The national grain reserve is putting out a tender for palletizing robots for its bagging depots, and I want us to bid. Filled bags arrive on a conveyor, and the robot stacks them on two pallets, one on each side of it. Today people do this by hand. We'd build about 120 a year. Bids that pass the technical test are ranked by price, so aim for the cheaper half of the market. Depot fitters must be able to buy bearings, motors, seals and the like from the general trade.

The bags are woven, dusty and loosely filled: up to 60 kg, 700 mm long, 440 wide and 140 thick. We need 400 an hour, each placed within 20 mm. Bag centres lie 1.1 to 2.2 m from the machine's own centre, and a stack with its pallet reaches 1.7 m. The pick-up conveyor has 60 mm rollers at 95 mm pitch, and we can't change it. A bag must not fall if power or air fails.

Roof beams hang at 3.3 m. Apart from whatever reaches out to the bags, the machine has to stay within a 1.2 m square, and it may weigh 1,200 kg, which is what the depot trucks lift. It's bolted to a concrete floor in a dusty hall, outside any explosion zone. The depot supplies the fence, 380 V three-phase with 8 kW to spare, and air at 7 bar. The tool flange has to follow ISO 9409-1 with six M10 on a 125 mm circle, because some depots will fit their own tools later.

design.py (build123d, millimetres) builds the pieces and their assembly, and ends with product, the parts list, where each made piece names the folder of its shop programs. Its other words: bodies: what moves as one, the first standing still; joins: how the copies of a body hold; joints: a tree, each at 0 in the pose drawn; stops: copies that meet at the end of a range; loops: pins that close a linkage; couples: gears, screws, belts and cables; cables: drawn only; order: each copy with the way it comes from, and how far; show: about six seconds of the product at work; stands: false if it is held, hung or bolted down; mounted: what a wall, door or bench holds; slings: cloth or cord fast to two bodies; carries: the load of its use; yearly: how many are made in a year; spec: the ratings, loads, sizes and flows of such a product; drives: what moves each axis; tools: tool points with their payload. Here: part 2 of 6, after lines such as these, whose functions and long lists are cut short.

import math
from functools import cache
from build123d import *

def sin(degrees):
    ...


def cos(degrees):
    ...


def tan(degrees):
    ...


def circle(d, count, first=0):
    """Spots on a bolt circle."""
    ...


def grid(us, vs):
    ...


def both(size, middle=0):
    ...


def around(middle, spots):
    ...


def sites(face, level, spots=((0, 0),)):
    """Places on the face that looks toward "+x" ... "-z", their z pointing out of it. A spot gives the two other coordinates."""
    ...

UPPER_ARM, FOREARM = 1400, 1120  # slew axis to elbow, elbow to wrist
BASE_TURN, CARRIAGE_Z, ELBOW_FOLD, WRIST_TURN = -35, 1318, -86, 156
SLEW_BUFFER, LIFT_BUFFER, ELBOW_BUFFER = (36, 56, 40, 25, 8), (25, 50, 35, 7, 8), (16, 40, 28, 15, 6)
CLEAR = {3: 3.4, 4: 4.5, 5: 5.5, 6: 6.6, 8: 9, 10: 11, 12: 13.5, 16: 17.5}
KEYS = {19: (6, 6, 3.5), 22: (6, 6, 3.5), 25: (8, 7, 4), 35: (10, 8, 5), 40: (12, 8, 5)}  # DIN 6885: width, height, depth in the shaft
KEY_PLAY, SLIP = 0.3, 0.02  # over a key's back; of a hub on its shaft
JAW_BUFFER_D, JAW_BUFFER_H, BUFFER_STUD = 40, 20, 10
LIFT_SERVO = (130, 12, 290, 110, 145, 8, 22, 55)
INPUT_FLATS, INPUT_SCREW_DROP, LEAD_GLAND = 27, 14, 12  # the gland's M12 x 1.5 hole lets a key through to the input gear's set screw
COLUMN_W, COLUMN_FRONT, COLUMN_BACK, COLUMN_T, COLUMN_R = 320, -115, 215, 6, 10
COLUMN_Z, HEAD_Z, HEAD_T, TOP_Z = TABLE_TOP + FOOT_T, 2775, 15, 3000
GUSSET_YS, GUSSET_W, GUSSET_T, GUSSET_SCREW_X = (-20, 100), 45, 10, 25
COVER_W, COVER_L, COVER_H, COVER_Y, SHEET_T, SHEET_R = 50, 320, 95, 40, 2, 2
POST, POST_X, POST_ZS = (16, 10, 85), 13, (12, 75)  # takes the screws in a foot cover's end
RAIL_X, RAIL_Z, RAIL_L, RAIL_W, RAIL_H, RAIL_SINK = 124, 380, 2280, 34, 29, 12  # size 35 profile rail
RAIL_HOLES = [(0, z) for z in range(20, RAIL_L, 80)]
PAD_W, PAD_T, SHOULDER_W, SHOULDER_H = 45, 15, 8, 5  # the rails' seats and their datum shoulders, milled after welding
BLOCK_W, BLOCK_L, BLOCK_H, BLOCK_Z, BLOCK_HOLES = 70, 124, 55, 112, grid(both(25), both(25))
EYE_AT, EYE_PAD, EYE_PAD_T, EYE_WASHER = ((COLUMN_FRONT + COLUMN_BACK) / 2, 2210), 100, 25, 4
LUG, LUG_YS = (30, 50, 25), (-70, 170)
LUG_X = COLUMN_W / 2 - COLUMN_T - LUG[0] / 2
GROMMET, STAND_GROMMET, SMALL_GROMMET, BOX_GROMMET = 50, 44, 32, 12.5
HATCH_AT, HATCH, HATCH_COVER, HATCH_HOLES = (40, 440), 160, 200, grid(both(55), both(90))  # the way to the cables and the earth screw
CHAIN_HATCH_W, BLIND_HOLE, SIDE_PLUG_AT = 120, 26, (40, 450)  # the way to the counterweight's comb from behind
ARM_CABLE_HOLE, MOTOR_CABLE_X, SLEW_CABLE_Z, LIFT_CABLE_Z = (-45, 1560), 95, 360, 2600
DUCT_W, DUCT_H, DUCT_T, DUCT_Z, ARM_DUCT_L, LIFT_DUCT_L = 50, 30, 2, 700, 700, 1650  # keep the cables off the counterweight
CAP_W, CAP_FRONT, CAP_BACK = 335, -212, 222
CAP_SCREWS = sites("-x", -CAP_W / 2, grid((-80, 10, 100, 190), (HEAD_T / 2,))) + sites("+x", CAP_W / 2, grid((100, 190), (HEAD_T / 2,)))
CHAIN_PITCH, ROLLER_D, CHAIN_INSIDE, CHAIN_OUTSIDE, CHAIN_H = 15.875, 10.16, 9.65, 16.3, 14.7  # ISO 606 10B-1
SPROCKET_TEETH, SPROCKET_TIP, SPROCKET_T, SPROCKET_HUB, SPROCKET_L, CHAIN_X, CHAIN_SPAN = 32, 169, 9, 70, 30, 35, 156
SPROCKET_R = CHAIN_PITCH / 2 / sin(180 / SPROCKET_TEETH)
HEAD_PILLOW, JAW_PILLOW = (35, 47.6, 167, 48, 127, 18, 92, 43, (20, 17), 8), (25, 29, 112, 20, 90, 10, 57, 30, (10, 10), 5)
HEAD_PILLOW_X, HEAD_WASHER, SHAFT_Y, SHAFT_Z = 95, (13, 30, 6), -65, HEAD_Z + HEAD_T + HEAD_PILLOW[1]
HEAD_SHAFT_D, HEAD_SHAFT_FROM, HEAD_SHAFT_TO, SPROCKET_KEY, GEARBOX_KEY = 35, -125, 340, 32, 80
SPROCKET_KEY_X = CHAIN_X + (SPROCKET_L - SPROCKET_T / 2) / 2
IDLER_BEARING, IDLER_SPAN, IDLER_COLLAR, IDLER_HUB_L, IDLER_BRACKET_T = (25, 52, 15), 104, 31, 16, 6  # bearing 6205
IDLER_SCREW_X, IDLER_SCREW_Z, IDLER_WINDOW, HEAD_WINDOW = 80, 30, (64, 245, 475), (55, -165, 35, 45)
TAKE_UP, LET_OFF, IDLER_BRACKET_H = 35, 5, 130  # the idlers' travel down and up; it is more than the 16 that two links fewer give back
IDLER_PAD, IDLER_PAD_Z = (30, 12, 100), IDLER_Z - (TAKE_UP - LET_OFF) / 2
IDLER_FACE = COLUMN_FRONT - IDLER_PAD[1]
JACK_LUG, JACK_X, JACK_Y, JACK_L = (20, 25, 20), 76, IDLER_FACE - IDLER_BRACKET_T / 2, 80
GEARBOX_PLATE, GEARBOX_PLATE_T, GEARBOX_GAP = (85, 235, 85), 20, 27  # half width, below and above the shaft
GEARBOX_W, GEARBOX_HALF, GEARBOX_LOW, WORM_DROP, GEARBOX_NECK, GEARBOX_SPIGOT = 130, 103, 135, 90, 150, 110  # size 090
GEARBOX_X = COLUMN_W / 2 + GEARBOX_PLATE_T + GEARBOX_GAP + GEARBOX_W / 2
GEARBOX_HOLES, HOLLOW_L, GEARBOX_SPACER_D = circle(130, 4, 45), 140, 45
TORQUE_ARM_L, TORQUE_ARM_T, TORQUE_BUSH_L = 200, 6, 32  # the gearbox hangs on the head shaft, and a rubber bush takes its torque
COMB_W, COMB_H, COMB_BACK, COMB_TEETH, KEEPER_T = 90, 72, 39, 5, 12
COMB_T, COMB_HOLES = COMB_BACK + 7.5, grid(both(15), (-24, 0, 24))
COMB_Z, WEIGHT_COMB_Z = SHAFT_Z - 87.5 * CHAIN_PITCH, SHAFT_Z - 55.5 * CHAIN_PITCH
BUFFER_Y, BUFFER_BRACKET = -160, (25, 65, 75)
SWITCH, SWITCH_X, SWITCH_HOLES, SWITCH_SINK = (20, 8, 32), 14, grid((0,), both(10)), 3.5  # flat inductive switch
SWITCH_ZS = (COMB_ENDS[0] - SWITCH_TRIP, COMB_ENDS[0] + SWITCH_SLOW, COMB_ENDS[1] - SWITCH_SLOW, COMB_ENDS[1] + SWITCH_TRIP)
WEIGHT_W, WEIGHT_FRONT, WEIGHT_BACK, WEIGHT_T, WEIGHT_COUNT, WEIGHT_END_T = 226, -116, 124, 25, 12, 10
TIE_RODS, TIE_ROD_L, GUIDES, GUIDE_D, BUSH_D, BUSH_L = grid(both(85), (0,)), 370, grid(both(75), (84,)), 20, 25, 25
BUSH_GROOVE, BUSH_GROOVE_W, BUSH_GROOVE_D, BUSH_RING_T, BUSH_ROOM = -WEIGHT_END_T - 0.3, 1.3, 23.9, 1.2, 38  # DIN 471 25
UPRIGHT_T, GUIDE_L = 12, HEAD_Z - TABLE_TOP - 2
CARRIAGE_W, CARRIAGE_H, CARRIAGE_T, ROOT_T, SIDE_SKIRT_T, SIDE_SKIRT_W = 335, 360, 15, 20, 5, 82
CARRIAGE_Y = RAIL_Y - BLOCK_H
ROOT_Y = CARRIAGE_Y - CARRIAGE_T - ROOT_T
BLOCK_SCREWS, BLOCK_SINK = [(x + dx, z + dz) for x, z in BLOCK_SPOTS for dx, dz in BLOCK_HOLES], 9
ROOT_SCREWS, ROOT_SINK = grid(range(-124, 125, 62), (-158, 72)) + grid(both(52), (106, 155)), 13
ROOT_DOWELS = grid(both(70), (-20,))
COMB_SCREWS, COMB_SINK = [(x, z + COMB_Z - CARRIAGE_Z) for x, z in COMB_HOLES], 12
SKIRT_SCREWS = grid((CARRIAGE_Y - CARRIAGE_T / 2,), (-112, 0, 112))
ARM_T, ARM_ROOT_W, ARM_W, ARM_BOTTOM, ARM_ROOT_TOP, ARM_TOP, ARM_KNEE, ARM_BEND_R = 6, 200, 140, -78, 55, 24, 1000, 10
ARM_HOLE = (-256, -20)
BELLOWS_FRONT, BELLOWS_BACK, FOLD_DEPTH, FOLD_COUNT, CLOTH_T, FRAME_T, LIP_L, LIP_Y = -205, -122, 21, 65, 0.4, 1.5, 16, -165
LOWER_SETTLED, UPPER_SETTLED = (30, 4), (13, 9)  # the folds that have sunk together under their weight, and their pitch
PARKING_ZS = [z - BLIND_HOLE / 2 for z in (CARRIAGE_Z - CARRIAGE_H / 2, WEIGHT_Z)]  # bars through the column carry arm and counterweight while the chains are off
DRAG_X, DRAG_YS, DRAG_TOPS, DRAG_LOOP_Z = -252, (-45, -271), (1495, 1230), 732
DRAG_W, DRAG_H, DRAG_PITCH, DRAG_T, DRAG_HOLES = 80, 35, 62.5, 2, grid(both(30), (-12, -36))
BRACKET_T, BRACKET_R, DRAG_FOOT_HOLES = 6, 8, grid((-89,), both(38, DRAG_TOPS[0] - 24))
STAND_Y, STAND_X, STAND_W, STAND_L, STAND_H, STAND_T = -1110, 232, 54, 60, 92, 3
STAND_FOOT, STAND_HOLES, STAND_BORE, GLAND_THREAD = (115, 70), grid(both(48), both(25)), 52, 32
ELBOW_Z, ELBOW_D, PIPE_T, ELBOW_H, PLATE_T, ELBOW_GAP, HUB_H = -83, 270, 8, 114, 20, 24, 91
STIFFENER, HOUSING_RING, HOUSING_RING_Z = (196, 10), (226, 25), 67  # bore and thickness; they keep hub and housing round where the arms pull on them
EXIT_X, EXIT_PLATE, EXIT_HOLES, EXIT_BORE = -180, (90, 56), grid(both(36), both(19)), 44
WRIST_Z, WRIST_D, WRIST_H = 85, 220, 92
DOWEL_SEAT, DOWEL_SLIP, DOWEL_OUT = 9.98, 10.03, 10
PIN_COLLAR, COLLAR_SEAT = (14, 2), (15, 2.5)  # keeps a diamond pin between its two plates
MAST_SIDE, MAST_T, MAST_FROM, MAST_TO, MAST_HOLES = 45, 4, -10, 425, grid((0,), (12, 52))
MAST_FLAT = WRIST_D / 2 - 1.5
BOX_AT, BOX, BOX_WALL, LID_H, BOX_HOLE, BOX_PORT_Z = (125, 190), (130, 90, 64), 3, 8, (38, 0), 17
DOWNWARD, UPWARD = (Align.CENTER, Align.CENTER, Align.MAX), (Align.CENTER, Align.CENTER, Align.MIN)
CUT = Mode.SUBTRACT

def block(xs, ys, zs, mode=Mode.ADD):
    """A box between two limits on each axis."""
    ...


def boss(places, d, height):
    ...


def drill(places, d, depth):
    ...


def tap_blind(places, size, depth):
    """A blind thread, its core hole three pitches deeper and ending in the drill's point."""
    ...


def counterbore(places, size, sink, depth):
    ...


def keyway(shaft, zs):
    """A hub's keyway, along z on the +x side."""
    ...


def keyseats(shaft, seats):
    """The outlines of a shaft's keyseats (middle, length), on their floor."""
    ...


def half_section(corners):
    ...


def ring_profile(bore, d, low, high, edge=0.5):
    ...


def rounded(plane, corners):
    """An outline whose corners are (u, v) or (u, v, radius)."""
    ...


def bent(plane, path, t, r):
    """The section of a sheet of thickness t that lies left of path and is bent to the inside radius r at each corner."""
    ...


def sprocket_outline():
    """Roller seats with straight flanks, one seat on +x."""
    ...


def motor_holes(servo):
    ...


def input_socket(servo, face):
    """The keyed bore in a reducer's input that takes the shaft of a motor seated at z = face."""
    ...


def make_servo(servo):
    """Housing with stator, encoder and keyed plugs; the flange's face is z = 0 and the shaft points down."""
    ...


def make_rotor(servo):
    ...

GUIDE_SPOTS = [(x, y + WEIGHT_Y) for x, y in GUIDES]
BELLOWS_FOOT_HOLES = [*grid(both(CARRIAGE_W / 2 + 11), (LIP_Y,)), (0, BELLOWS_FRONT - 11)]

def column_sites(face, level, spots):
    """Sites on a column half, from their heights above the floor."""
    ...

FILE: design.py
def column_half(side):
    """One of the two channels that are welded into the column, with its half of the windows, the chain hatch and the parking holes."""
    x, height = side * COLUMN_W / 2, HEAD_Z - COLUMN_Z
    with BuildPart() as half:
        extrude(bent(Plane.XY, [(0, COLUMN_FRONT), (x, COLUMN_FRONT), (x, COLUMN_BACK), (0, COLUMN_BACK)][::side], COLUMN_T, COLUMN_R), height)
        with BuildSketch(Plane.XZ.offset(-COLUMN_FRONT)):
            with Locations((0, (IDLER_WINDOW[1] + IDLER_WINDOW[2]) / 2 - COLUMN_Z)):
                RectangleRounded(2 * IDLER_WINDOW[0], IDLER_WINDOW[2] - IDLER_WINDOW[1], 8)
            with Locations((0, height)):
                RectangleRounded(2 * HEAD_WINDOW[0], 2 * HEAD_WINDOW[3], 8)
        extrude(amount=-COLUMN_T, mode=CUT)
        with BuildSketch(Plane(column_sites("+y", COLUMN_BACK, [(0, WEIGHT_COMB_Z)])[0])):
            RectangleRounded(CHAIN_HATCH_W, HATCH, 30)
        extrude(amount=-COLUMN_T, mode=CUT)
        drill(column_sites("+y", COLUMN_BACK, around((0, WEIGHT_COMB_Z), HATCH_HOLES)), 5, COLUMN_T)
        drill(column_sites("+y", COLUMN_BACK, grid((0,), PARKING_ZS)), BLIND_HOLE, COLUMN_BACK - COLUMN_FRONT)
        drill(column_sites("-y", COLUMN_FRONT, grid((side * IDLER_SCREW_X,), both(IDLER_SCREW_Z, IDLER_PAD_Z))), CLEAR[8], COLUMN_T)
        drill(column_sites("+x" if side > 0 else "-x", x, [EYE_AT]), 26, COLUMN_T)
    return half.part


def make_column_left():
    with BuildPart() as half:
        add(column_half(-1))
        drill(column_sites("-x", -COLUMN_W / 2, [ARM_CABLE_HOLE]), GROMMET, COLUMN_T)
        drill(column_sites("-x", -COLUMN_W / 2, DRAG_FOOT_HOLES), 6, COLUMN_T)
        drill(column_sites("-x", -COLUMN_W / 2, [SIDE_PLUG_AT]), BLIND_HOLE, COLUMN_T)
    return half.part


SWITCH_SCREWS = [(SWITCH_X + x, level + z) for level in SWITCH_ZS for x, z in SWITCH_HOLES]
MOTOR_CABLE_HOLES = grid((MOTOR_CABLE_X,), (SLEW_CABLE_Z, LIFT_CABLE_Z))


def make_column_right():
    with BuildPart() as half:
        add(column_half(1))
        drill(column_sites("+y", COLUMN_BACK, MOTOR_CABLE_HOLES), GROMMET, COLUMN_T)
        drill(column_sites("-y", COLUMN_FRONT, SWITCH_SCREWS), 3, COLUMN_T)
        with BuildSketch(Plane(column_sites("+x", COLUMN_W / 2, [HATCH_AT])[0])):
            RectangleRounded(HATCH, HATCH, 30)
        extrude(amount=-COLUMN_T, mode=CUT)
        drill(column_sites("+x", COLUMN_W / 2, around(HATCH_AT, HATCH_HOLES)), 5, COLUMN_T)
    return half.part


def make_hatch_cover():
    with BuildPart() as cover:
        with BuildSketch():
            RectangleRounded(HATCH_COVER, HATCH_COVER, 10)
        extrude(amount=SHEET_T)
        drill(sites("+z", SHEET_T, HATCH_HOLES), CLEAR[5], SHEET_T)
    return cover.part


def cable_duct(length):
    with BuildPart() as duct:
        with BuildSketch():
            RectangleRounded(DUCT_W, DUCT_H, 2 * DUCT_T)
            RectangleRounded(DUCT_W - 2 * DUCT_T, DUCT_H - 2 * DUCT_T, DUCT_T, mode=CUT)
        extrude(amount=length)
    return duct.part


def make_arm_duct():
    return cable_duct(ARM_DUCT_L)


def make_lift_duct():
    return cable_duct(LIFT_DUCT_L)


def make_duct_bush():
    """Covers a duct's sawn end, which is z = 0."""
    w, h = DUCT_W - 2 * DUCT_T, DUCT_H - 2 * DUCT_T
    with BuildPart() as bush:
        add(cable_duct(3))
        with BuildSketch(Plane.XY.offset(3)):
            RectangleRounded(w + 0.06, h + 0.06, DUCT_T)
            RectangleRounded(w - 2.4, h - 2.4, DUCT_T, mode=CUT)
        extrude(amount=-18)
    return bush.part


def make_idler_pad():
    """An idler bracket slides on it and is screwed to it."""
    w, t, height = IDLER_PAD
    with BuildPart() as pad:
        block(both(w / 2), (0, t), both(height / 2))
        drill(sites("-y", 0, grid((0,), both(IDLER_SCREW_Z))), 8, t)
    return pad.part


def make_jack_lug():
    """Its screw pushes an idler bracket down."""
    w, length, height = JACK_LUG
    with BuildPart() as lug:
        block(both(w / 2), (COLUMN_FRONT - JACK_Y - length, COLUMN_FRONT - JACK_Y), (-height, 0))
        drill(sites("+z", 0), 8, height)
    return lug.part


def make_gusset():
    top = COVER_H - SHEET_T
    with BuildPart() as gusset:
        extrude(rounded(Plane.XZ, [(0, 0), (GUSSET_W, 0), (GUSSET_W, top, 5), (0, top)]), GUSSET_T / 2, both=True)
        tap_blind(sites("+z", top, [(GUSSET_SCREW_X, 0)]), 5, 10)
    return gusset.part


def make_cover_post():
    with BuildPart() as post:
        Box(*POST, align=UPWARD)
        drill(sites("+y", POST[1] / 2, grid((0,), POST_ZS)), 5, POST[1])
    return post.part


def folded_box(xs, ys, height, skip=()):
    """A lid on z = 0 to height with a flange folded down from each edge, the corners left open by the bends' width."""
    t, r, gap = SHEET_T, SHEET_R + SHEET_T, 0.2
    inner_x, inner_y = (xs[0] + r * ("-x" not in skip), xs[1] - r), (ys[0] + r, ys[1] - r)
    with BuildPart() as box:
        across = [(xs[1], 0), (xs[1], height), (xs[0], height)] + [(xs[0], 0)] * ("-x" not in skip)
        extrude(bent(Plane.XZ.offset(-inner_y[1]), across, t, SHEET_R), inner_y[1] - inner_y[0])
        extrude(bent(Plane.YZ.offset(inner_x[0]), [(ys[1], 0), (ys[1], height), (ys[0], height), (ys[0], 0)], t, SHEET_R), inner_x[1] - inner_x[0])
        for y, way in zip(ys, (1, -1)):
            block((xs[0] + (t + gap) * ("-x" not in skip), xs[1] - t - gap), (y, y + way * t), (0, height - r - t))
        for x, way in zip(xs, (1, -1)):
            if way < 0 or "-x" not in skip:
                block((x, x + way * t), (ys[0] + gap, ys[1] - gap), (0, height - r - t))
    return box.part


COVER_SCREWS = (sites("+z", COVER_H, [(GUSSET_SCREW_X, y - COVER_Y) for y in GUSSET_YS])
                + sites("-y", -COVER_L / 2, grid((POST_X,), POST_ZS)) + sites("+y", COVER_L / 2, grid((POST_X,), POST_ZS)))


def make_foot_cover():
    with BuildPart() as cover:
        add(folded_box((0, COVER_W), both(COVER_L / 2), COVER_H, skip=("-x",)))
        drill(COVER_SCREWS, CLEAR[5], SHEET_T)
    return cover.part


PAD_XS = (-RAIL_W / 2 - SHOULDER_W, PAD_W - RAIL_W / 2 - SHOULDER_W)


def make_rail_pad():
    """Its origin lies under the rail's middle; the shoulder stands toward the other rail."""
    with BuildPart() as pad:
        block(PAD_XS, (0, PAD_T), (0, RAIL_L))
        block((PAD_XS[0], -RAIL_W / 2), (-SHOULDER_H, 0), (0, RAIL_L))
        drill(sites("-y", 0, RAIL_HOLES), 8, PAD_T)
    return pad.part


def rail_section(play):
    half, top = RAIL_W / 2 + play, -RAIL_H - play
    right = [(half, 0), (half, -8), (half - 4, -12 + play), (half - 4, -17 + play), (half, -21 + play), (half, top + 3), (half - 3, top)]
    return right + [(-x, y) for x, y in right[::-1]]


def make_rail():
    with BuildPart() as rail:
        extrude(rounded(Plane.XY, rail_section(0)), RAIL_L)
        counterbore(sites("-y", -RAIL_H, RAIL_HOLES), 8, RAIL_SINK, RAIL_H)
    return rail.part


BLOCK_TAPS = sites("-y", -BLOCK_H, BLOCK_HOLES)


def make_rail_block():
    with BuildPart() as slider:
        block(both(BLOCK_W / 2), (-BLOCK_H, -7.5), both(40))
        block(both(BLOCK_W / 2 - 1), (1 - BLOCK_H, -7.5), both(BLOCK_L / 2))
        extrude(rounded(Plane.XY, rail_section(0.04)), BLOCK_L, both=True, mode=CUT)
        drill(BLOCK_TAPS, 8, 13)
    return slider.part


def make_eye_pad():
    with BuildPart() as pad:
        Box(EYE_PAD, EYE_PAD, EYE_PAD_T, align=DOWNWARD)
        drill(sites("+z", 0), 24, EYE_PAD_T)
    return pad.part


def make_eye_bolt():
    """DIN 580 M24."""
    with BuildPart() as bolt:
        with Locations(Pos(0, 0, 46) * Rot(0, 90, 0)):
            Torus(35, 10)
        Cone(25, 18, 16, align=UPWARD)
        boss(sites("-z", 0), 24, 36)
    return bolt.part


def make_head_lug():
    with BuildPart() as lug:
        Box(*LUG, align=DOWNWARD)
        drill(sites("+z", 0), 12, LUG[2])
    return lug.part


def make_buffer_bracket():
    t, length, height = BUFFER_BRACKET
    foot = COLUMN_FRONT - BUFFER_Y
    with BuildPart() as bracket:
        extrude(rounded(Plane.YZ, [(foot, 0), (foot - length, 0, 3), (foot - length, -30, 10), (foot - 15, -height, 5), (foot, -height)]), t / 2, both=True)
        tap_blind(sites("+z", 0), LIFT_BUFFER[4], BUFFER_STUD + 4)
    return bracket.part


def make_limit_switch():
    with BuildPart() as switch:
        block(both(SWITCH[0] / 2), (-SWITCH[1], 0), both(SWITCH[2] / 2))
        counterbore(sites("-y", -SWITCH[1], SWITCH_HOLES), 3, SWITCH_SINK, SWITCH[1])
    return switch.part


def make_grommet(hole, wall):
    r = hole / 2
    with BuildPart() as ring:
        revolve(half_section([(r - 3, 2, 1), (r + 3, 2, 1), (r + 3, 0), (r, 0), (r, -wall), (r + 3, -wall), (r + 3, -wall - 2, 1), (r - 3, -wall - 2, 1)]), Axis.Z)
    return ring.part


def make_blind_grommet():
    """It is pushed in from outside, and its barb springs out behind the wall."""
    r = BLIND_HOLE / 2
    with BuildPart() as plug:
        revolve(half_section([(0, 2), (r + 3, 2, 1), (r + 3, 0), (r, 0), (r, -COLUMN_T), (r + 0.5, -COLUMN_T), (r - 0.5, -COLUMN_T - 2), (r - 3, -COLUMN_T - 2), (r - 3, 0), (0, 0)]), Axis.Z)
    return plug.part


def make_box_grommet():
    """It is pushed in from outside, and its barb springs out behind the wall."""
    r = BOX_GROMMET / 2
    with BuildPart() as ring:
        revolve(half_section([(r - 3, 2, 1), (r + 3, 2, 1), (r + 3, 0), (r, 0), (r, -BOX_WALL), (r + 0.5, -BOX_WALL), (r - 0.5, -BOX_WALL - 2), (r - 3, -BOX_WALL - 2)]), Axis.Z)
    return ring.part


def pillow_holes(pillow):
    return grid(both(pillow[4] / 2), (0,))


HEAD_PILLOW_BOLTS = grid(both(HEAD_PILLOW_X), both(HEAD_PILLOW[4] / 2, SHAFT_Y))
LUG_SPOTS = grid(both(LUG_X), LUG_YS)
HEAD_HALF = CAP_W / 2 - SHEET_T
LIP_SCREWS = sites("-x", -CAP_W / 2, [(LIP_Y - 20, HEAD_T / 2)]) + sites("+x", CAP_W / 2, [(LIP_Y - 20, HEAD_T / 2)])


def make_head_plate():
    front, back, nose = CAP_FRONT + SHEET_T + 1, CAP_BACK - SHEET_T - 1, HEAD_HALF - FRAME_T
    notch, step = both(GEARBOX_PLATE[0] + 1, SHAFT_Y), SHAFT_Y - GEARBOX_PLATE[0] - 1
    with BuildPart() as plate:
        extrude(rounded(Plane.XY, [(-nose, front, 3), (nose, front, 3), (nose, step), (COLUMN_W / 2 - 0.5, step), (COLUMN_W / 2 - 0.5, notch[1]), (HEAD_HALF, notch[1]),
                                   (HEAD_HALF, back, 3), (-HEAD_HALF, back, 3), (-HEAD_HALF, step), (-nose, step)]), HEAD_T)
        with BuildSketch():
            with Locations((0, (HEAD_WINDOW[1] + HEAD_WINDOW[2]) / 2)):
                RectangleRounded(2 * HEAD_WINDOW[0], HEAD_WINDOW[2] - HEAD_WINDOW[1], 10)
        extrude(amount=HEAD_T, mode=CUT)
        drill(sites("+z", HEAD_T, LUG_SPOTS), CLEAR[12], HEAD_T)
        drill(sites("+z", HEAD_T, GUIDE_SPOTS), CLEAR[10], HEAD_T)
        drill(sites("+z", HEAD_T, HEAD_PILLOW_BOLTS), 12, HEAD_T)
        tap_blind([place * Pos(0, 0, -SHEET_T) for place in CAP_SCREWS], 5, 10)
        tap_blind([place * Pos(0, 0, -SHEET_T - FRAME_T) for place in LIP_SCREWS], 5, 10)
    return plate.part


def make_cap():
    with BuildPart() as cap:
        add(folded_box(both(CAP_W / 2), (CAP_FRONT, CAP_BACK), TOP_Z - HEAD_Z))
        with BuildSketch(Plane.YZ.offset(CAP_W / 2)):
            with Locations((SHAFT_Y, 0)):
                RectangleRounded(2 * GEARBOX_PLATE[0] + 3, 2 * (SHAFT_Z - HEAD_Z + GEARBOX_PLATE[2]) + 3, 10)
        extrude(amount=-SHEET_T, mode=CUT)
        drill(CAP_SCREWS + LIP_SCREWS, CLEAR[5], SHEET_T)
    return cap.part


# ================================================================ lift drive
def make_gearbox_plate():
    """The head shaft is lowered into its slot; the torque arm is screwed to its foot."""
    half, low, high = GEARBOX_PLATE
    front, step = COLUMN_FRONT - SHAFT_Y, HEAD_Z - SHAFT_Z + 1
    with BuildPart() as plate:
        extrude(rounded(Plane.YZ, [(front, -low, 10), (half, -low, 10), (half, high, 10), (-half, high, 10), (-half, step, 5), (front, step)]), GEARBOX_PLATE_T)
        with BuildSketch(Plane.YZ):
            with Locations((0, high)):
                SlotCenterToCenter(2 * high, GEARBOX_SPACER_D + 10, rotation=90)
        extrude(amount=GEARBOX_PLATE_T, mode=CUT)
        drill(sites("+x", GEARBOX_PLATE_T, [(0, -TORQUE_ARM_L)]), 16, GEARBOX_PLATE_T)
    return plate.part


INSERT_END = HEAD_PILLOW_X + HEAD_PILLOW[7] - HEAD_PILLOW[3] / 3
GEARBOX_SPACER = ring_profile(HEAD_SHAFT_D + 0.3, GEARBOX_SPACER_D, 0, GEARBOX_X - HOLLOW_L / 2 - INSERT_END)


def make_gearbox_spacer():
    """A sleeve on the head shaft, between the pillow block and the gearbox."""
    with BuildPart() as spacer:
        revolve(half_section(GEARBOX_SPACER), Axis.Z)
    return spacer.part


def pear(hub, eye, length):
    """The outline of a lever from its hub at the origin to its eye on +x."""
    lean = math.degrees(math.asin((hub - eye) / 2 / length))
    upper = [(hub / 2 * sin(lean), hub / 2 * cos(lean)), (length + eye / 2 * sin(lean), eye / 2 * cos(lean))]
    with BuildSketch() as outline:
        Circle(hub / 2)
        with Locations((length, 0)):
            Circle(eye / 2)
        Polygon(*upper, *[(x, -y) for x, y in upper[::-1]], align=None)
    return outline.sketch


def make_torque_arm():
    """It lies on the gearbox's flange, z = 0; the bush's inner sleeve reaches across to the gearbox plate."""
    eye = [(TORQUE_ARM_L, 0)]
    with BuildPart() as arm:
        extrude(pear(154, 50, TORQUE_ARM_L), TORQUE_ARM_T)
        boss(sites("-z", GEARBOX_GAP - 4, eye), 50, TORQUE_BUSH_L - 7)
        drill(sites("+z", GEARBOX_GAP - 4, eye) + sites("-z", GEARBOX_GAP - TORQUE_BUSH_L + 3, eye), 42, 2)
        boss(sites("-z", GEARBOX_GAP, eye), 25, TORQUE_BUSH_L)
        drill(sites("+z", GEARBOX_GAP, eye), 16.5, TORQUE_BUSH_L)
        drill(sites("+z", TORQUE_ARM_T), GEARBOX_SPIGOT + 0.2, TORQUE_ARM_T)
        drill(sites("+z", TORQUE_ARM_T, GEARBOX_HOLES), CLEAR[10], TORQUE_ARM_T)
    return arm.part


WORM_COLLAR = 40  # its bearing, from the motor's flange
GEARBOX_TAPS = sites("-x", -GEARBOX_W / 2, GEARBOX_HOLES)
GEARBOX_MOTOR_TAPS = sites("+y", GEARBOX_NECK, [(x, z - WORM_DROP) for x, z in motor_holes(LIFT_SERVO)])


def make_gearbox_case():
    """Finned worm gear case round its output axis, the worm below and the motor's flange behind."""
    half, core = GEARBOX_W / 2, GEARBOX_HALF - 18
    with BuildPart() as case:
        block(both(half - 12), both(core), (12 - GEARBOX_LOW, core))
        for x in both(half - 16):
            with BuildSketch(Plane.YZ.offset(x)):
                with Locations((0, (GEARBOX_HALF - GEARBOX_LOW) / 2)):
                    RectangleRounded(2 * GEARBOX_HALF, GEARBOX_HALF + GEARBOX_LOW, 10)
                    RectangleRounded(2 * core - 4, GEARBOX_HALF + GEARBOX_LOW - 40, 14, mode=CUT)
            extrude(amount=14, both=True)
        for x in range(-24, 25, 12):
            block(both(2, x), both(GEARBOX_HALF - 3), (20, GEARBOX_HALF - 8))
            block(both(2, x), both(core), (-GEARBOX_LOW + 3, -100))
        block(both(half - 28), (2 - GEARBOX_HALF, 0), (-GEARBOX_LOW, 12))
        boss(sites("-y", 2 - GEARBOX_HALF, [(0, -WORM_DROP)]), 62, 4)
        boss(sites("-y", 2 - GEARBOX_HALF, [(0, -42)]), 18, 5)  # oil level plug
        drill(sites("-y", -3 - GEARBOX_HALF, [(0, -42)]), 8, 4)
        drill(sites("-y", 2 - GEARBOX_HALF, around((0, -WORM_DROP), circle(78, 4, 45))), 7, 8)
        boss(sites("+x", -half), 154, GEARBOX_W)
        boss(sites("+x", -half - 4), GEARBOX_SPIGOT, GEARBOX_W + 8)
        boss(sites("+y", core, [(0, -WORM_DROP)]), 86, GEARBOX_NECK - core)
        with BuildSketch(Plane.XZ.offset(-GEARBOX_NECK)):
            with Locations((0, -WORM_DROP)):
                RectangleRounded(LIFT_SERVO[0], LIFT_SERVO[0], 10)
        extrude(amount=18)
        drill(sites("+x", half + 4), 50.1, GEARBOX_W + 8)
        drill(sites("+x", 40), 148, 80)
        drill(sites("+y", GEARBOX_NECK, [(0, -WORM_DROP)]), 38.1, GEARBOX_NECK + 80)
        drill(sites("+y", GEARBOX_NECK - WORM_COLLAR + 0.05, [(0, -WORM_DROP)]), 62.1, 16.1)
        drill(sites("+y", GEARBOX_NECK, [(0, -WORM_DROP)]), LIFT_SERVO[3], 5)
        drill(sites("-y", -GEARBOX_HALF, grid(both(50), (-102, 70))) + sites("-z", -GEARBOX_LOW, grid(both(50), both(70))), 12, 12)
        for x, z in grid(both(50), (-120, 52, 88)):
            block(both(9, x), (-GEARBOX_HALF, 4 - GEARBOX_HALF), both(5, z), CUT)
        drill(GEARBOX_TAPS, 10, 18)
        drill(GEARBOX_MOTOR_TAPS, 8, 18)
    return case.part


def make_worm_wheel():
    half = HOLLOW_L / 2
    with BuildPart() as wheel:
        Cylinder(25, 2 * half)
        Cylinder(WORM_DROP - 17, 24)
        Torus(WORM_DROP, 19.1, mode=CUT)
        Cylinder(32, 79.9)
        Cylinder(HEAD_SHAFT_D / 2, 2 * half, mode=CUT)
        keyway(HEAD_SHAFT_D, both(half))
    return wheel.part


def make_worm():
    with BuildPart() as worm:
        boss(sites("-z", -6), 38, GEARBOX_NECK + 73.9)
        boss(sites("-z", -WORM_COLLAR), 62, 16)
        input_socket(LIFT_SERVO, 0)
    return worm.part


def make_lift_motor():
    return make_servo(LIFT_SERVO)


def make_lift_rotor():
    return make_rotor(LIFT_SERVO)


HEAD_SHAFT = [(0, HEAD_SHAFT_FROM), (HEAD_SHAFT_D / 2, HEAD_SHAFT_FROM, 1), (HEAD_SHAFT_D / 2, HEAD_SHAFT_TO, 1), (0, HEAD_SHAFT_TO)]
HEAD_KEYSEATS = [(-SPROCKET_KEY_X, SPROCKET_KEY), (SPROCKET_KEY_X, SPROCKET_KEY), (GEARBOX_X, GEARBOX_KEY)]


def make_head_shaft():
    with BuildPart() as shaft:
        revolve(half_section(HEAD_SHAFT), Axis.Z)
        extrude(keyseats(HEAD_SHAFT_D, HEAD_KEYSEATS), HEAD_SHAFT_D, mode=CUT)
        tap_blind(sites("+z", HEAD_SHAFT_TO), 10, 24)
    return shaft.part


def make_key(shaft, length):
    with BuildPart() as key:
        extrude(keyseats(shaft, [(0, length)]), KEYS[shaft][1])
    return key.part


def sprocket_blank(bore, low, high, shoulder=()):
    """The turned profile: the toothed disc about z = 0, its hub from low to high."""
    rim, hub, t = SPROCKET_TIP / 2, SPROCKET_HUB / 2, SPROCKET_T / 2
    under = [(hub, low, 0.5), (hub, -t)] if low < -t else []
    return [(bore / 2, low, 1), *under, (rim, -t, 1), (rim, t, 1), (hub, t), (hub, high, 1), *(shoulder or [(bore / 2, high, 1)])]


SPROCKET = sprocket_blank(HEAD_SHAFT_D + SLIP, -SPROCKET_T / 2, SPROCKET_L)
IDLER = sprocket_blank(IDLER_BEARING[1] - 0.02, -IDLER_BEARING[2] / 2, IDLER_HUB_L, [(23, IDLER_HUB_L, 0.5), (23, IDLER_BEARING[2] / 2), (IDLER_BEARING[1] / 2 - 0.01, IDLER_BEARING[2] / 2)])
SPROCKET_SET_SCREW = sites("+y", SPROCKET_HUB / 2, [(0, (SPROCKET_L + SPROCKET_T / 2) / 2)])


def toothed(profile):
    with BuildPart() as wheel:
        revolve(half_section(profile), Axis.Z)
        extrude(sprocket_outline(), SPROCKET_L + 1, both=True, mode=Mode.INTERSECT)
    return wheel.part


def make_sprocket():
    with BuildPart() as sprocket:
        add(toothed(SPROCKET))
        keyway(HEAD_SHAFT_D, (-SPROCKET_T / 2, SPROCKET_L))
        drill(SPROCKET_SET_SCREW, 8, SPROCKET_HUB / 2)
    return sprocket.part


def make_idler():
    return toothed(IDLER)


def insert_screw(pillow):
    """Where the set screw of a bearing insert bears on the shaft."""
    bore, _, _, width, _, _, _, length, _, set_screw = pillow
    return sites("+y", bore / 2, [(0, length - width / 3 - set_screw / 2 - 1.5)])


def make_pillow_block(pillow):
    """The shaft lies along z, the sole at y = -centre height."""
    bore, height, length, width, _, foot, housing, _, slot, _ = pillow
    with BuildPart() as body:
        with BuildSketch():
            with Locations((0, foot / 2 - height)):
                Rectangle(length, foot)
            with Locations((0, -height / 2)):
                Rectangle(housing - 6, height)
            Circle(housing / 2)
        extrude(amount=width / 2, both=True)
        for z in both(width / 2):
            block(both(length / 2), (foot - height, housing), both(width / 6, z), CUT)
        drill(sites("+z", width), 1.45 * bore + 0.1, 2 * width)
        with BuildSketch(Plane.XZ.offset(height)):
            with Locations(*pillow_holes(pillow)):
                SlotOverall(*slot) if slot[0] > slot[1] else Circle(slot[0] / 2)
        extrude(amount=-foot, mode=CUT)
    return body.part


def make_insert(pillow):
    bore, _, _, width, _, _, _, length, _, set_screw = pillow
    with BuildPart() as ring:
        revolve(half_section(ring_profile(bore, 1.45 * bore, -width / 3, length - width / 3)), Axis.Z)
        drill([place * Pos(0, 0, bore / 2) for place in insert_screw(pillow)], set_screw, 0.75 * bore)
    return ring.part


def make_bearing_inner():
    with BuildPart() as ring:
        revolve(half_section(ring_profile(IDLER_BEARING[0], 33.6, 0, IDLER_BEARING[2], 0.3)), Axis.Z)
    return ring.part


def make_bearing_outer():
    with BuildPart() as ring:
        revolve(half_section(ring_profile(33.7, IDLER_BEARING[1], 0, IDLER_BEARING[2], 0.3)), Axis.Z)
    return ring.part


IDLER_SEAT = CHAIN_X - IDLER_BEARING[2] / 2
IDLER_AXLE = [(0, 0.5 - IDLER_SPAN / 2), (IDLER_BEARING[0] / 2, 0.5 - IDLER_SPAN / 2, 1), (IDLER_BEARING[0] / 2, -IDLER_SEAT), (IDLER_COLLAR / 2, -IDLER_SEAT, 0.5),
              (IDLER_COLLAR / 2, IDLER_SEAT, 0.5), (IDLER_BEARING[0] / 2, IDLER_SEAT), (IDLER_BEARING[0] / 2, IDLER_SPAN / 2 - 0.5, 1), (0, IDLER_SPAN / 2 - 0.5)]
IDLER_SPACER = ring_profile(IDLER_BEARING[0] + 0.2, IDLER_COLLAR, 0, IDLER_SPAN / 2 - IDLER_SEAT - IDLER_BEARING[2], 0.3)


def make_idler_axle():
    with BuildPart() as axle:
        revolve(half_section(IDLER_AXLE), Axis.Z)
        tap_blind(sites("+z", IDLER_AXLE[-1][1]) + sites("-z", IDLER_AXLE[0][1]), 10, 18)
    return axle.part


def make_idler_spacer():
    with BuildPart() as spacer:
        revolve(half_section(IDLER_SPACER), Axis.Z)
    return spacer.part


IDLER_SCREWS = grid((IDLER_SCREW_X,), both(IDLER_SCREW_Z))


def make_idler_bracket():
    """Slid down in its slots, it tensions the chains. The origin is the middle of the idlers' axle."""
    t, x, face = IDLER_BRACKET_T, IDLER_SPAN / 2, IDLER_FACE - SHAFT_Y
    with BuildPart() as bracket:
        extrude(bent(Plane.XY, [(x, 22), (x, face - t), (RAIL_X + PAD_XS[0] - 3, face - t)], t, BRACKET_R), IDLER_BRACKET_H / 2, both=True)
        with BuildSketch(Plane.XZ.offset(-face)):
            with Locations(*IDLER_SCREWS):
                SlotCenterToCenter(TAKE_UP + LET_OFF, CLEAR[8], rotation=90)
        extrude(amount=t, mode=CUT)
        drill(sites("+x", x + t), CLEAR[10], t)
    return bracket.part


def make_chain():
    span, wrap = CHAIN_SPAN * CHAIN_PITCH, SPROCKET_TEETH // 2
    turn = [(SPROCKET_R * sin(180 * k / wrap), SPROCKET_R * cos(180 * k / wrap)) for k in range(1, wrap)]
    rollers = grid([-k * CHAIN_PITCH for k in range(CHAIN_SPAN + 1)], both(SPROCKET_R)) + turn + [(-span - x, y) for x, y in turn]
    with BuildPart() as chain:
        with BuildSketch(Plane.XY.offset(CHAIN_INSIDE / 2), Plane.XY.offset(-CHAIN_OUTSIDE / 2)):
            with Locations((-span / 2, 0)):
                SlotCenterToCenter(span, 2 * SPROCKET_R + CHAIN_H)
                SlotCenterToCenter(span, 2 * SPROCKET_R - CHAIN_H, mode=CUT)
        extrude(amount=(CHAIN_OUTSIDE - CHAIN_INSIDE) / 2)
        boss(sites("+z", -CHAIN_INSIDE / 2, rollers), ROLLER_D, CHAIN_INSIDE)
    return chain.part


COMB_TOOTH, COMB_GAP, COMB_FLOOR, COMB_LAND = 8, 10.3, COMB_BACK - 7.5, 24.5
COMB_GAP_YS = [(k - COMB_TEETH / 2) * CHAIN_PITCH for k in range(COMB_TEETH + 1)]


def make_chain_comb():
    """Two rows of teeth that stand between the chains' rollers; its back is z = 0."""
    with BuildPart() as comb:
        Box(COMB_W, COMB_H, COMB_T, align=UPWARD)
        for side in (-1, 1):
            block((side * COMB_LAND, side * (CHAIN_X - COMB_TOOTH / 2)), both(COMB_H), (COMB_FLOOR, COMB_T), CUT)
            block((side * (CHAIN_X + COMB_TOOTH / 2), side * COMB_W), both(COMB_H), (COMB_FLOOR, COMB_T), CUT)
            for y in COMB_GAP_YS:
                block((side * COMB_LAND, side * COMB_W), both(COMB_GAP / 2, y), (COMB_FLOOR, COMB_T), CUT)
        drill(sites("+z", COMB_T, COMB_HOLES), CLEAR[8], COMB_T)
    return comb.part


def keeper_plate(hole):
    with BuildPart() as keeper:
        with BuildSketch():
            RectangleRounded(COMB_W, COMB_H, 3)
        extrude(amount=KEEPER_T)
        drill(sites("+z", KEEPER_T, COMB_HOLES), hole, KEEPER_T)
    return keeper.part


def make_chain_keeper():
    return keeper_plate(8)


def make_weight_keeper():
    """Its screws are driven through the chain hatch, once the chains lie in the comb."""
    return keeper_plate(CLEAR[8])


def weight_plate(t, guide_hole):
    """A plate of the counterweight, its origin between the two chains that pass through it."""
    with BuildPart() as plate:
        with BuildSketch():
            with Locations((0, (WEIGHT_FRONT + WEIGHT_BACK) / 2)):
                RectangleRounded(WEIGHT_W, WEIGHT_BACK - WEIGHT_FRONT, 12)
            with Locations(*grid(both(CHAIN_X), (0,))):
                RectangleRounded(28, 28, 8, mode=CUT)
        extrude(amount=t)
        drill(sites("+z", t, GUIDES), guide_hole, t)
        drill(sites("+z", t, TIE_RODS), CLEAR[16], t)
    return plate.part

def make_weight_plate():
    return weight_plate(WEIGHT_T, BUSH_ROOM)


def make_weight_end_plate():
    return weight_plate(WEIGHT_END_T, BUSH_D)


def make_weight_upright():
    """Its origin is the middle of the face that the comb lies on, its foot toward +y."""
    x, y = COMB_W / 2, COMB_H / 2
    with BuildPart() as upright:
        extrude(rounded(Plane.XY.offset(-UPRIGHT_T), [(-x, -y, 5), (x, -y, 5), (x, y), (-x, y)]), UPRIGHT_T)
        drill(sites("+z", 0, COMB_HOLES), 8, UPRIGHT_T)
    return upright.part


BUSH_R = BUSH_D / 2 + 0.04
GUIDE_BUSH = [(GUIDE_D / 2 + 0.15, -BUSH_L), (BUSH_R, -BUSH_L, 0.5), (BUSH_R, BUSH_GROOVE - BUSH_GROOVE_W), (BUSH_GROOVE_D / 2, BUSH_GROOVE - BUSH_GROOVE_W),
              (BUSH_GROOVE_D / 2, BUSH_GROOVE), (BUSH_R, BUSH_GROOVE), (BUSH_R, 0), (16, 0), (16, 4, 0.5), (GUIDE_D / 2 + 0.15, 4, 0.5)]


def make_guide_bush():
    with BuildPart() as bush:
        revolve(half_section(GUIDE_BUSH), Axis.Z)
    return bush.part


def make_bush_ring():
    with BuildPart() as ring:
        with BuildSketch():
            with Locations((-0.6, 0)):
                Circle(BUSH_GROOVE_D / 2 + 2.4)
            with Locations(*grid((BUSH_GROOVE_D / 2 + 1.8,), both(3.2))):
                Circle(2.3)
                Circle(1, mode=CUT)
            Circle(BUSH_GROOVE_D / 2, mode=CUT)
            Rectangle(BUSH_GROOVE_D, 2, align=(Align.MIN, Align.CENTER), mode=CUT)
        extrude(amount=-BUSH_RING_T)
    return ring.part


def make_guide_rod():
    with BuildPart() as rod:
        Cylinder(GUIDE_D / 2, GUIDE_L, align=DOWNWARD)
        tap_blind(sites("+z", 0), 10, 20)
    return rod.part


def bellows_section(valley, z, rise):
    """Across a crest or a valley; the flatter the pleat lies, the wider the cloth's cut."""
    x, y, t = CARRIAGE_W / 2 - FOLD_DEPTH * valley, BELLOWS_FRONT + FOLD_DEPTH * valley, CLOTH_T * math.hypot(FOLD_DEPTH, rise) / rise
    right = [(x, BELLOWS_BACK), (x, y)], [(x - t, y + t), (x - t, BELLOWS_BACK)]
    mirrored = [[(-u, v) for u, v in part[::-1]] for part in right]
    return rounded(Plane.XY.offset(z), right[0] + mirrored[0] + mirrored[1] + right[1])


def bellows(height, settled, settled_pitch):
    """Pleats between two end frames."""
    t = FRAME_T
    open_pitch = (height - 2 * t - settled * settled_pitch) / (FOLD_COUNT - settled)
    rises = [settled_pitch / 2] * (2 * settled) + [open_pitch / 2] * (2 * (FOLD_COUNT - settled))
    with BuildPart() as cover:
        loft([bellows_section(k % 2, t + sum(rises[:k]), rise) for k, rise in enumerate(rises[:1] + rises)], ruled=True)
        with BuildSketch(Plane.XY, Plane.XY.offset(height - t)):
            with Locations((0, BELLOWS_BACK)):
                Rectangle(CARRIAGE_W + 2 * t, BELLOWS_BACK - BELLOWS_FRONT + 1, align=(Align.CENTER, Align.MAX))
                Rectangle(CARRIAGE_W - 2 * FOLD_DEPTH, BELLOWS_BACK - BELLOWS_FRONT - FOLD_DEPTH, align=(Align.CENTER, Align.MAX), mode=CUT)
        extrude(amount=t)
    return cover.part


def lips(inside, y, z, way):
    """The two lips by which an end frame is screwed on from the sides."""
    for side, face in ((-1, "-x"), (1, "+x")):
        block((side * inside, side * (inside + FRAME_T)), both(15, y), (z, z + way * (LIP_L - 1)))
        drill(sites(face, side * (inside + FRAME_T), [(y, z + way * HEAD_T / 2)]), CLEAR[5], FRAME_T)


def make_lower_bellows():
    height = CARRIAGE_Z - CARRIAGE_H / 2 - COLUMN_Z
    with BuildPart() as cover:
        add(bellows(height, *LOWER_SETTLED))
        lips(CARRIAGE_W / 2, LIP_Y, height, 1)
        for x, y in BELLOWS_FOOT_HOLES:
            block(both(10, x), both(15, y), (0, FRAME_T))
        drill(sites("+z", FRAME_T, BELLOWS_FOOT_HOLES), CLEAR[4], FRAME_T)
    return cover.part


def make_upper_bellows():
    height = HEAD_Z - CARRIAGE_Z - CARRIAGE_H / 2
    with BuildPart() as cover:
        add(bellows(height, *UPPER_SETTLED))
        lips(CARRIAGE_W / 2, LIP_Y, 0, -1)
        lips(HEAD_HALF - FRAME_T, LIP_Y - 20, height, 1)
    return cover.part


DRAG_R, DRAG_Y = (DRAG_YS[0] - DRAG_YS[1]) / 2, sum(DRAG_YS) / 2
DRAG_ENDS = [sites("-y", y - DRAG_Y - DRAG_H / 2, [(x, top - DRAG_LOOP_Z + z) for x, z in DRAG_HOLES]) for y, top in zip(DRAG_YS, DRAG_TOPS)]


def make_drag_chain():
    """It hangs in a loop about the origin: two side bands, a stay inside and outside at each link, and an end link on each leg."""
    legs = [top - DRAG_LOOP_Z for top in DRAG_TOPS]
    links = [Pos(0, side * DRAG_R, k * DRAG_PITCH) for side, leg in zip((1, -1), legs) for k in range(int((leg - 65) / DRAG_PITCH) + 1)]
    links += [Rot(-30 * k, 0, 0) * Pos(0, DRAG_R, 0) for k in range(1, 6)]
    with BuildPart() as chain:
        with BuildSketch(Plane.YZ.offset(-DRAG_W / 2), Plane.YZ.offset(DRAG_W / 2 - DRAG_T)):
            Circle(DRAG_R + DRAG_H / 2)
            Circle(DRAG_R - DRAG_H / 2, mode=CUT)
            Rectangle(4 * DRAG_R, 2 * DRAG_R, align=(Align.CENTER, Align.MIN), mode=CUT)
            for side, leg in zip((1, -1), legs):
                with Locations((side * DRAG_R, leg / 2)):
                    Rectangle(DRAG_H, leg)
        extrude(amount=DRAG_T)
        with Locations(*links), Locations(*[(0, y, 0) for y in both(DRAG_H / 2 - 2)]):
            Box(DRAG_W - DRAG_T, DRAG_T, 28)
        with Locations(*links), Locations(*[(x, 0, 20) for x in both(DRAG_W / 2)]):
            Box(1, 2 * DRAG_H, 1, mode=CUT)  # the seams between the links
        boss([link * place for link in links for place in sites("-x", -DRAG_W / 2) + sites("+x", DRAG_W / 2)], 14, 0.5)
        for side, leg, holes in zip((1, -1), legs, DRAG_ENDS):
            block(both(DRAG_W / 2), (side * DRAG_R - DRAG_H / 2, side * DRAG_R - DRAG_H / 2 + DRAG_T), (leg - 48, leg))
            drill(holes, CLEAR[6], DRAG_T)
    return chain.part


def make_drag_bracket():
    """Holds the drag chain's fixed end; its origin lies on the column's side, level with the chain's top."""
    face, t, x, toe = DRAG_YS[0] - DRAG_H / 2, BRACKET_T, DRAG_X + COLUMN_W / 2, COLUMN_FRONT + COLUMN_R + COLUMN_T
    with BuildPart() as bracket:
        extrude(bent(Plane.XY.offset(-50), [(0, toe), (0, face), (x - 46, face)], t, BRACKET_R), 52)
        block((-t, 0), (toe, face - t - BRACKET_R - 2), (-74, 26))
        drill(sites("-y", face - t, [(x + dx, z) for dx, z in DRAG_HOLES]), CLEAR[6], t)
        drill(sites("-x", -t, [(y, z - DRAG_TOPS[0]) for y, z in DRAG_FOOT_HOLES]), CLEAR[6], t)
    return bracket.part


# ================================================================ carriage and upper arm, about the carriage's height on the slew axis
def make_carriage_plate():
    half, front = CARRIAGE_W / 2 - SIDE_SKIRT_T, CARRIAGE_Y - CARRIAGE_T
    with BuildPart() as plate:
        block(both(half), (front, CARRIAGE_Y), both(CARRIAGE_H / 2))
        counterbore(sites("-y", front, BLOCK_SCREWS), 8, BLOCK_SINK, CARRIAGE_T)
        drill(sites("-y", front, ROOT_SCREWS), 12, CARRIAGE_T)
        drill(sites("-y", front, ROOT_DOWELS), DOWEL_SEAT, CARRIAGE_T)
        drill(sites("-y", front, ROOT_DOWELS[1:]), *COLLAR_SEAT)
        drill(sites("-y", front, COMB_SCREWS), CLEAR[8], CARRIAGE_T)
        tap_blind(sites("-x", -half, SKIRT_SCREWS) + sites("+x", half, SKIRT_SCREWS), 5, 10)
    return plate.part


SKIRT_LIP_HOLES = grid((LIP_Y,), both(CARRIAGE_H / 2 - HEAD_T / 2))


def make_carriage_skirt():
    front = CARRIAGE_Y - CARRIAGE_T
    with BuildPart() as skirt:
        block(both(SIDE_SKIRT_T / 2), (front, front + SIDE_SKIRT_W), both(CARRIAGE_H / 2))
        drill(sites("+x", SIDE_SKIRT_T / 2, SKIRT_SCREWS), CLEAR[5], SIDE_SKIRT_T)
        drill(sites("+x", SIDE_SKIRT_T / 2, SKIRT_LIP_HOLES), 5, SIDE_SKIRT_T)
    return skirt.part


def make_root_plate():
    """The small holes let a key through to the block screws."""
    with BuildPart() as plate:
        block(both(CARRIAGE_W / 2), (ROOT_Y, ROOT_Y + ROOT_T), both(CARRIAGE_H / 2))
        counterbore(sites("-y", ROOT_Y, ROOT_SCREWS), 12, ROOT_SINK, ROOT_T)
        counterbore(sites("-y", ROOT_Y, COMB_SCREWS), 8, COMB_SINK, ROOT_T)
        drill(sites("-y", ROOT_Y, BLOCK_SCREWS), 9, ROOT_T)
        drill(sites("-y", ROOT_Y, ROOT_DOWELS), DOWEL_SLIP, ROOT_T)
    return plate.part


def arm_plan():
    """The upper arm seen from above, from the root plate to the elbow housing."""
    right = [(ARM_ROOT_W / 2, ROOT_Y), (ARM_W / 2, -ARM_KNEE), (ARM_W / 2, -UPPER_ARM)]
    with BuildSketch() as outline:
        Polygon(*right, *[(-x, y) for x, y in right[::-1]], align=None)
        with Locations((0, -UPPER_ARM)):
            Circle(ELBOW_D / 2, mode=CUT)
    return outline.sketch


def make_arm_bottom():
    with BuildPart() as plate:
        extrude(arm_plan().moved(Pos(0, 0, ARM_BOTTOM)), ARM_T)
    return plate.part


ARM_RIDGE = [(ROOT_Y, ARM_ROOT_TOP), (-ARM_KNEE, ARM_TOP), (-UPPER_ARM, ARM_TOP)]


def make_arm_top():
    with BuildPart() as plate:
        extrude(bent(Plane.YZ, ARM_RIDGE, ARM_T, ARM_BEND_R), ARM_ROOT_W, both=True)
        extrude(arm_plan(), CARRIAGE_H, both=True, mode=Mode.INTERSECT)
        drill(sites("+z", ARM_TOP, [(0, STAND_Y)]), STAND_BORE, ARM_T)
        drill(sites("+z", ARM_TOP, [(y, STAND_Y + x) for x, y in STAND_HOLES]), 5, ARM_T)
    return plate.part


def arm_side(side):
    end = math.sqrt((ELBOW_D / 2) ** 2 - (ARM_W / 2 - ARM_T) ** 2) - UPPER_ARM
    path = [(side * ARM_W / 2, end), (side * ARM_W / 2, -ARM_KNEE), (side * ARM_ROOT_W / 2, ROOT_Y)]
    under_top = [(y, z - ARM_T) for y, z in ARM_RIDGE]
    with BuildPart() as plate:
        extrude(bent(Plane.XY, path[::side], ARM_T, ARM_BEND_R), CARRIAGE_H, both=True)
        extrude(rounded(Plane.YZ, [*under_top, (-UPPER_ARM, ARM_BOTTOM + ARM_T), (ROOT_Y, ARM_BOTTOM + ARM_T)]), ARM_ROOT_W, both=True, mode=Mode.INTERSECT)
    return plate.part


ARM_TAPER = math.degrees(math.atan((ARM_ROOT_W - ARM_W) / 2 / (ARM_KNEE + ROOT_Y)))


def arm_half_width(y):
    return ARM_ROOT_W / 2 - (ROOT_Y - y) * tan(ARM_TAPER)


ARM_HOLE_SITE = Pos(-arm_half_width(ARM_HOLE[0]), *ARM_HOLE) * Rot(0, 0, ARM_TAPER) * sites("-x", 0)[0]


def make_arm_left():
    with BuildPart() as plate:
        add(arm_side(-1))
        drill([ARM_HOLE_SITE * Pos(0, 0, 1)], GROMMET, ARM_T + 2)
    return plate.part


def make_arm_right():
    return arm_side(1)


DRAG_PLATE_Y = DRAG_YS[1] - DRAG_H / 2
DRAG_PLATE_HOLES = [(DRAG_X + x, DRAG_TOPS[1] - CARRIAGE_Z + z) for x, z in DRAG_HOLES]


def make_drag_plate():
    """Holds the drag chain's moving end and shields the cables on their way into the arm."""
    out, step, root, low, top = -308, -163, -arm_half_width(DRAG_PLATE_Y), -CARRIAGE_H / 2, 12
    with BuildPart() as plate:
        extrude(rounded(Plane.XZ.offset(-DRAG_PLATE_Y), [(out, low, 3), (step, low, 3), (step, ARM_BOTTOM + 2, 6), (root, ARM_BOTTOM + 2), (root, top), (out, top, 3)]), BRACKET_T)
        drill(sites("-y", DRAG_PLATE_Y - BRACKET_T, DRAG_PLATE_HOLES), CLEAR[6], BRACKET_T)
    return plate.part


def cable_plate(size, holes, bore):
    with BuildPart() as plate:
        with BuildSketch():
            RectangleRounded(*size, 5)
            Circle(bore / 2, mode=CUT)
        extrude(amount=STAND_T)
        drill(sites("+z", STAND_T, holes), CLEAR[5], STAND_T)
    return plate.part


def make_stand_foot():
    return cable_plate(STAND_FOOT, STAND_HOLES, STAND_GROMMET)


def make_exit_plate():
    return cable_plate(EXIT_PLATE, EXIT_HOLES, SMALL_GROMMET)


def make_conduit_stand():
    half = STAND_W / 2 + STAND_T
    with BuildPart() as stand:
        extrude(bent(Plane.YZ, [(half, 0), (half, STAND_H), (-half, STAND_H), (-half, 0)], STAND_T, STAND_T), STAND_L / 2, both=True)
        drill(sites("+z", STAND_H), GLAND_THREAD + 0.5, STAND_T)
    return stand.part


GLAND_BORE, GLAND_MOUTH, GLAND_STUD, CONDUIT_D = 27, 58, 14, 32
ANGLED_MOUTH = Pos(0, 0, 26) * Rot(0, 45, 0) * Pos(0, 0, 48)
LOW_BEND_Z, LOW_BEND_R = 16, 32
LOW_MOUTH = Pos(0, 0, LOW_BEND_Z + LOW_BEND_R) * Rot(0, 90, 0) * Pos(0, 0, LOW_BEND_R + 28)


def gland_base(height=26):
    with BuildPart() as base:
        with BuildSketch():
            RegularPolygon(21, 6, major_radius=False)
        extrude(amount=9)
        boss(sites("-z", 0), GLAND_THREAD, GLAND_STUD)
        boss(sites("+z", 0), 38, height)
    return base.part


def gland_nut(mouth):
    """The ribbed cap that locks the conduit."""
    boss([mouth * Rot(180, 0, 0)], 42, 24)
    with Locations(mouth), PolarLocations(21, 10), Locations((0, 0, -12)):
        Box(3, 4, 20)
    drill([mouth], CONDUIT_D + 1, 22)


def make_conduit_gland():
    with BuildPart() as gland:
        add(gland_base())
        boss(sites("+z", 0), 38, GLAND_MOUTH - 2)
        gland_nut(Pos(0, 0, GLAND_MOUTH))
        drill(sites("+z", GLAND_MOUTH), GLAND_BORE, GLAND_MOUTH + GLAND_STUD)
    return gland.part


def make_angled_gland():
    with BuildPart() as gland:
        add(gland_base())
        with Locations((0, 0, 26)):
            Sphere(20)
        boss([ANGLED_MOUTH * Rot(180, 0, 0) * Pos(0, 0, 2)], 37, 46)
        gland_nut(ANGLED_MOUTH)
        drill([ANGLED_MOUTH], GLAND_BORE, 48)
        drill(sites("+z", 26), GLAND_BORE, 26 + GLAND_STUD)
        with Locations((0, 0, 26)):
            Sphere(16, mode=CUT)
    return gland.part


def make_low_gland():
    """A swept quarter bend."""
    with BuildPart() as gland:
        add(gland_base(LOW_BEND_Z))
        drill(sites("+z", LOW_BEND_Z), GLAND_BORE, LOW_BEND_Z + GLAND_STUD)
        with BuildSketch(Plane.XY.offset(LOW_BEND_Z)):
            Circle(18.5)
            Circle(GLAND_BORE / 2, mode=CUT)
        revolve(axis=Axis((LOW_BEND_R, 0, LOW_BEND_Z), (0, 1, 0)), revolution_arc=90)
        boss([LOW_MOUTH * Rot(180, 0, 0) * Pos(0, 0, 2)], 37, 26)
        gland_nut(LOW_MOUTH)
        drill([LOW_MOUTH], GLAND_BORE, 28)
    return gland.part


def make_lead_gland():
    with BuildPart() as gland:
        revolve(half_section([(2.1, -8), (LEAD_GLAND / 2, -8, 0.5), (LEAD_GLAND / 2, 0), (7, 0), (7, 19, 3), (2.1, 19)]), Axis.Z)
        with BuildSketch(Plane.XY, Plane.XY.offset(8)):
            RegularPolygon(7.5, 6, major_radius=False)
            Circle(2.1, mode=CUT)
        extrude(amount=5)
    return gland.part


def make_gland_nut():
    with BuildPart() as nut:
        with BuildSketch():
            RegularPolygon(20, 6, major_radius=False)
            Circle(GLAND_THREAD / 2, mode=CUT)
        extrude(amount=7)
    return nut.part


# ================================================================ elbow, forearm and wrist
def pipe(d, height):
    with BuildPart() as housing:
        with BuildSketch():
            Circle(d / 2)
            Circle(d / 2 - PIPE_T, mode=CUT)
        extrude(amount=height)
    return housing.part


def make_elbow_housing():
    return pipe(ELBOW_D, ELBOW_H)


def make_forearm_hub():
    return pipe(ELBOW_D, HUB_H)


def inner_ring(bore, t):
    with BuildPart() as ring:
        with BuildSketch():
            Circle(ELBOW_D / 2 - PIPE_T - 0.2)
            Circle(bore / 2, mode=CUT)
        extrude(amount=t)
    return ring.part


def make_stiffener():
    return inner_ring(*STIFFENER)


def make_housing_ring():
    """The elbow's reducer is lowered through it."""
    return inner_ring(*HOUSING_RING)


def make_wrist_housing():
    with BuildPart() as housing:
        add(pipe(WRIST_D, WRIST_H))
        block(both(MAST_SIDE), (-WRIST_D, -MAST_FLAT), (0, WRIST_H), CUT)
        drill(sites("-y", -MAST_FLAT, around((0, PLATE_T), MAST_HOLES)), 6, PIPE_T)
    return housing.part
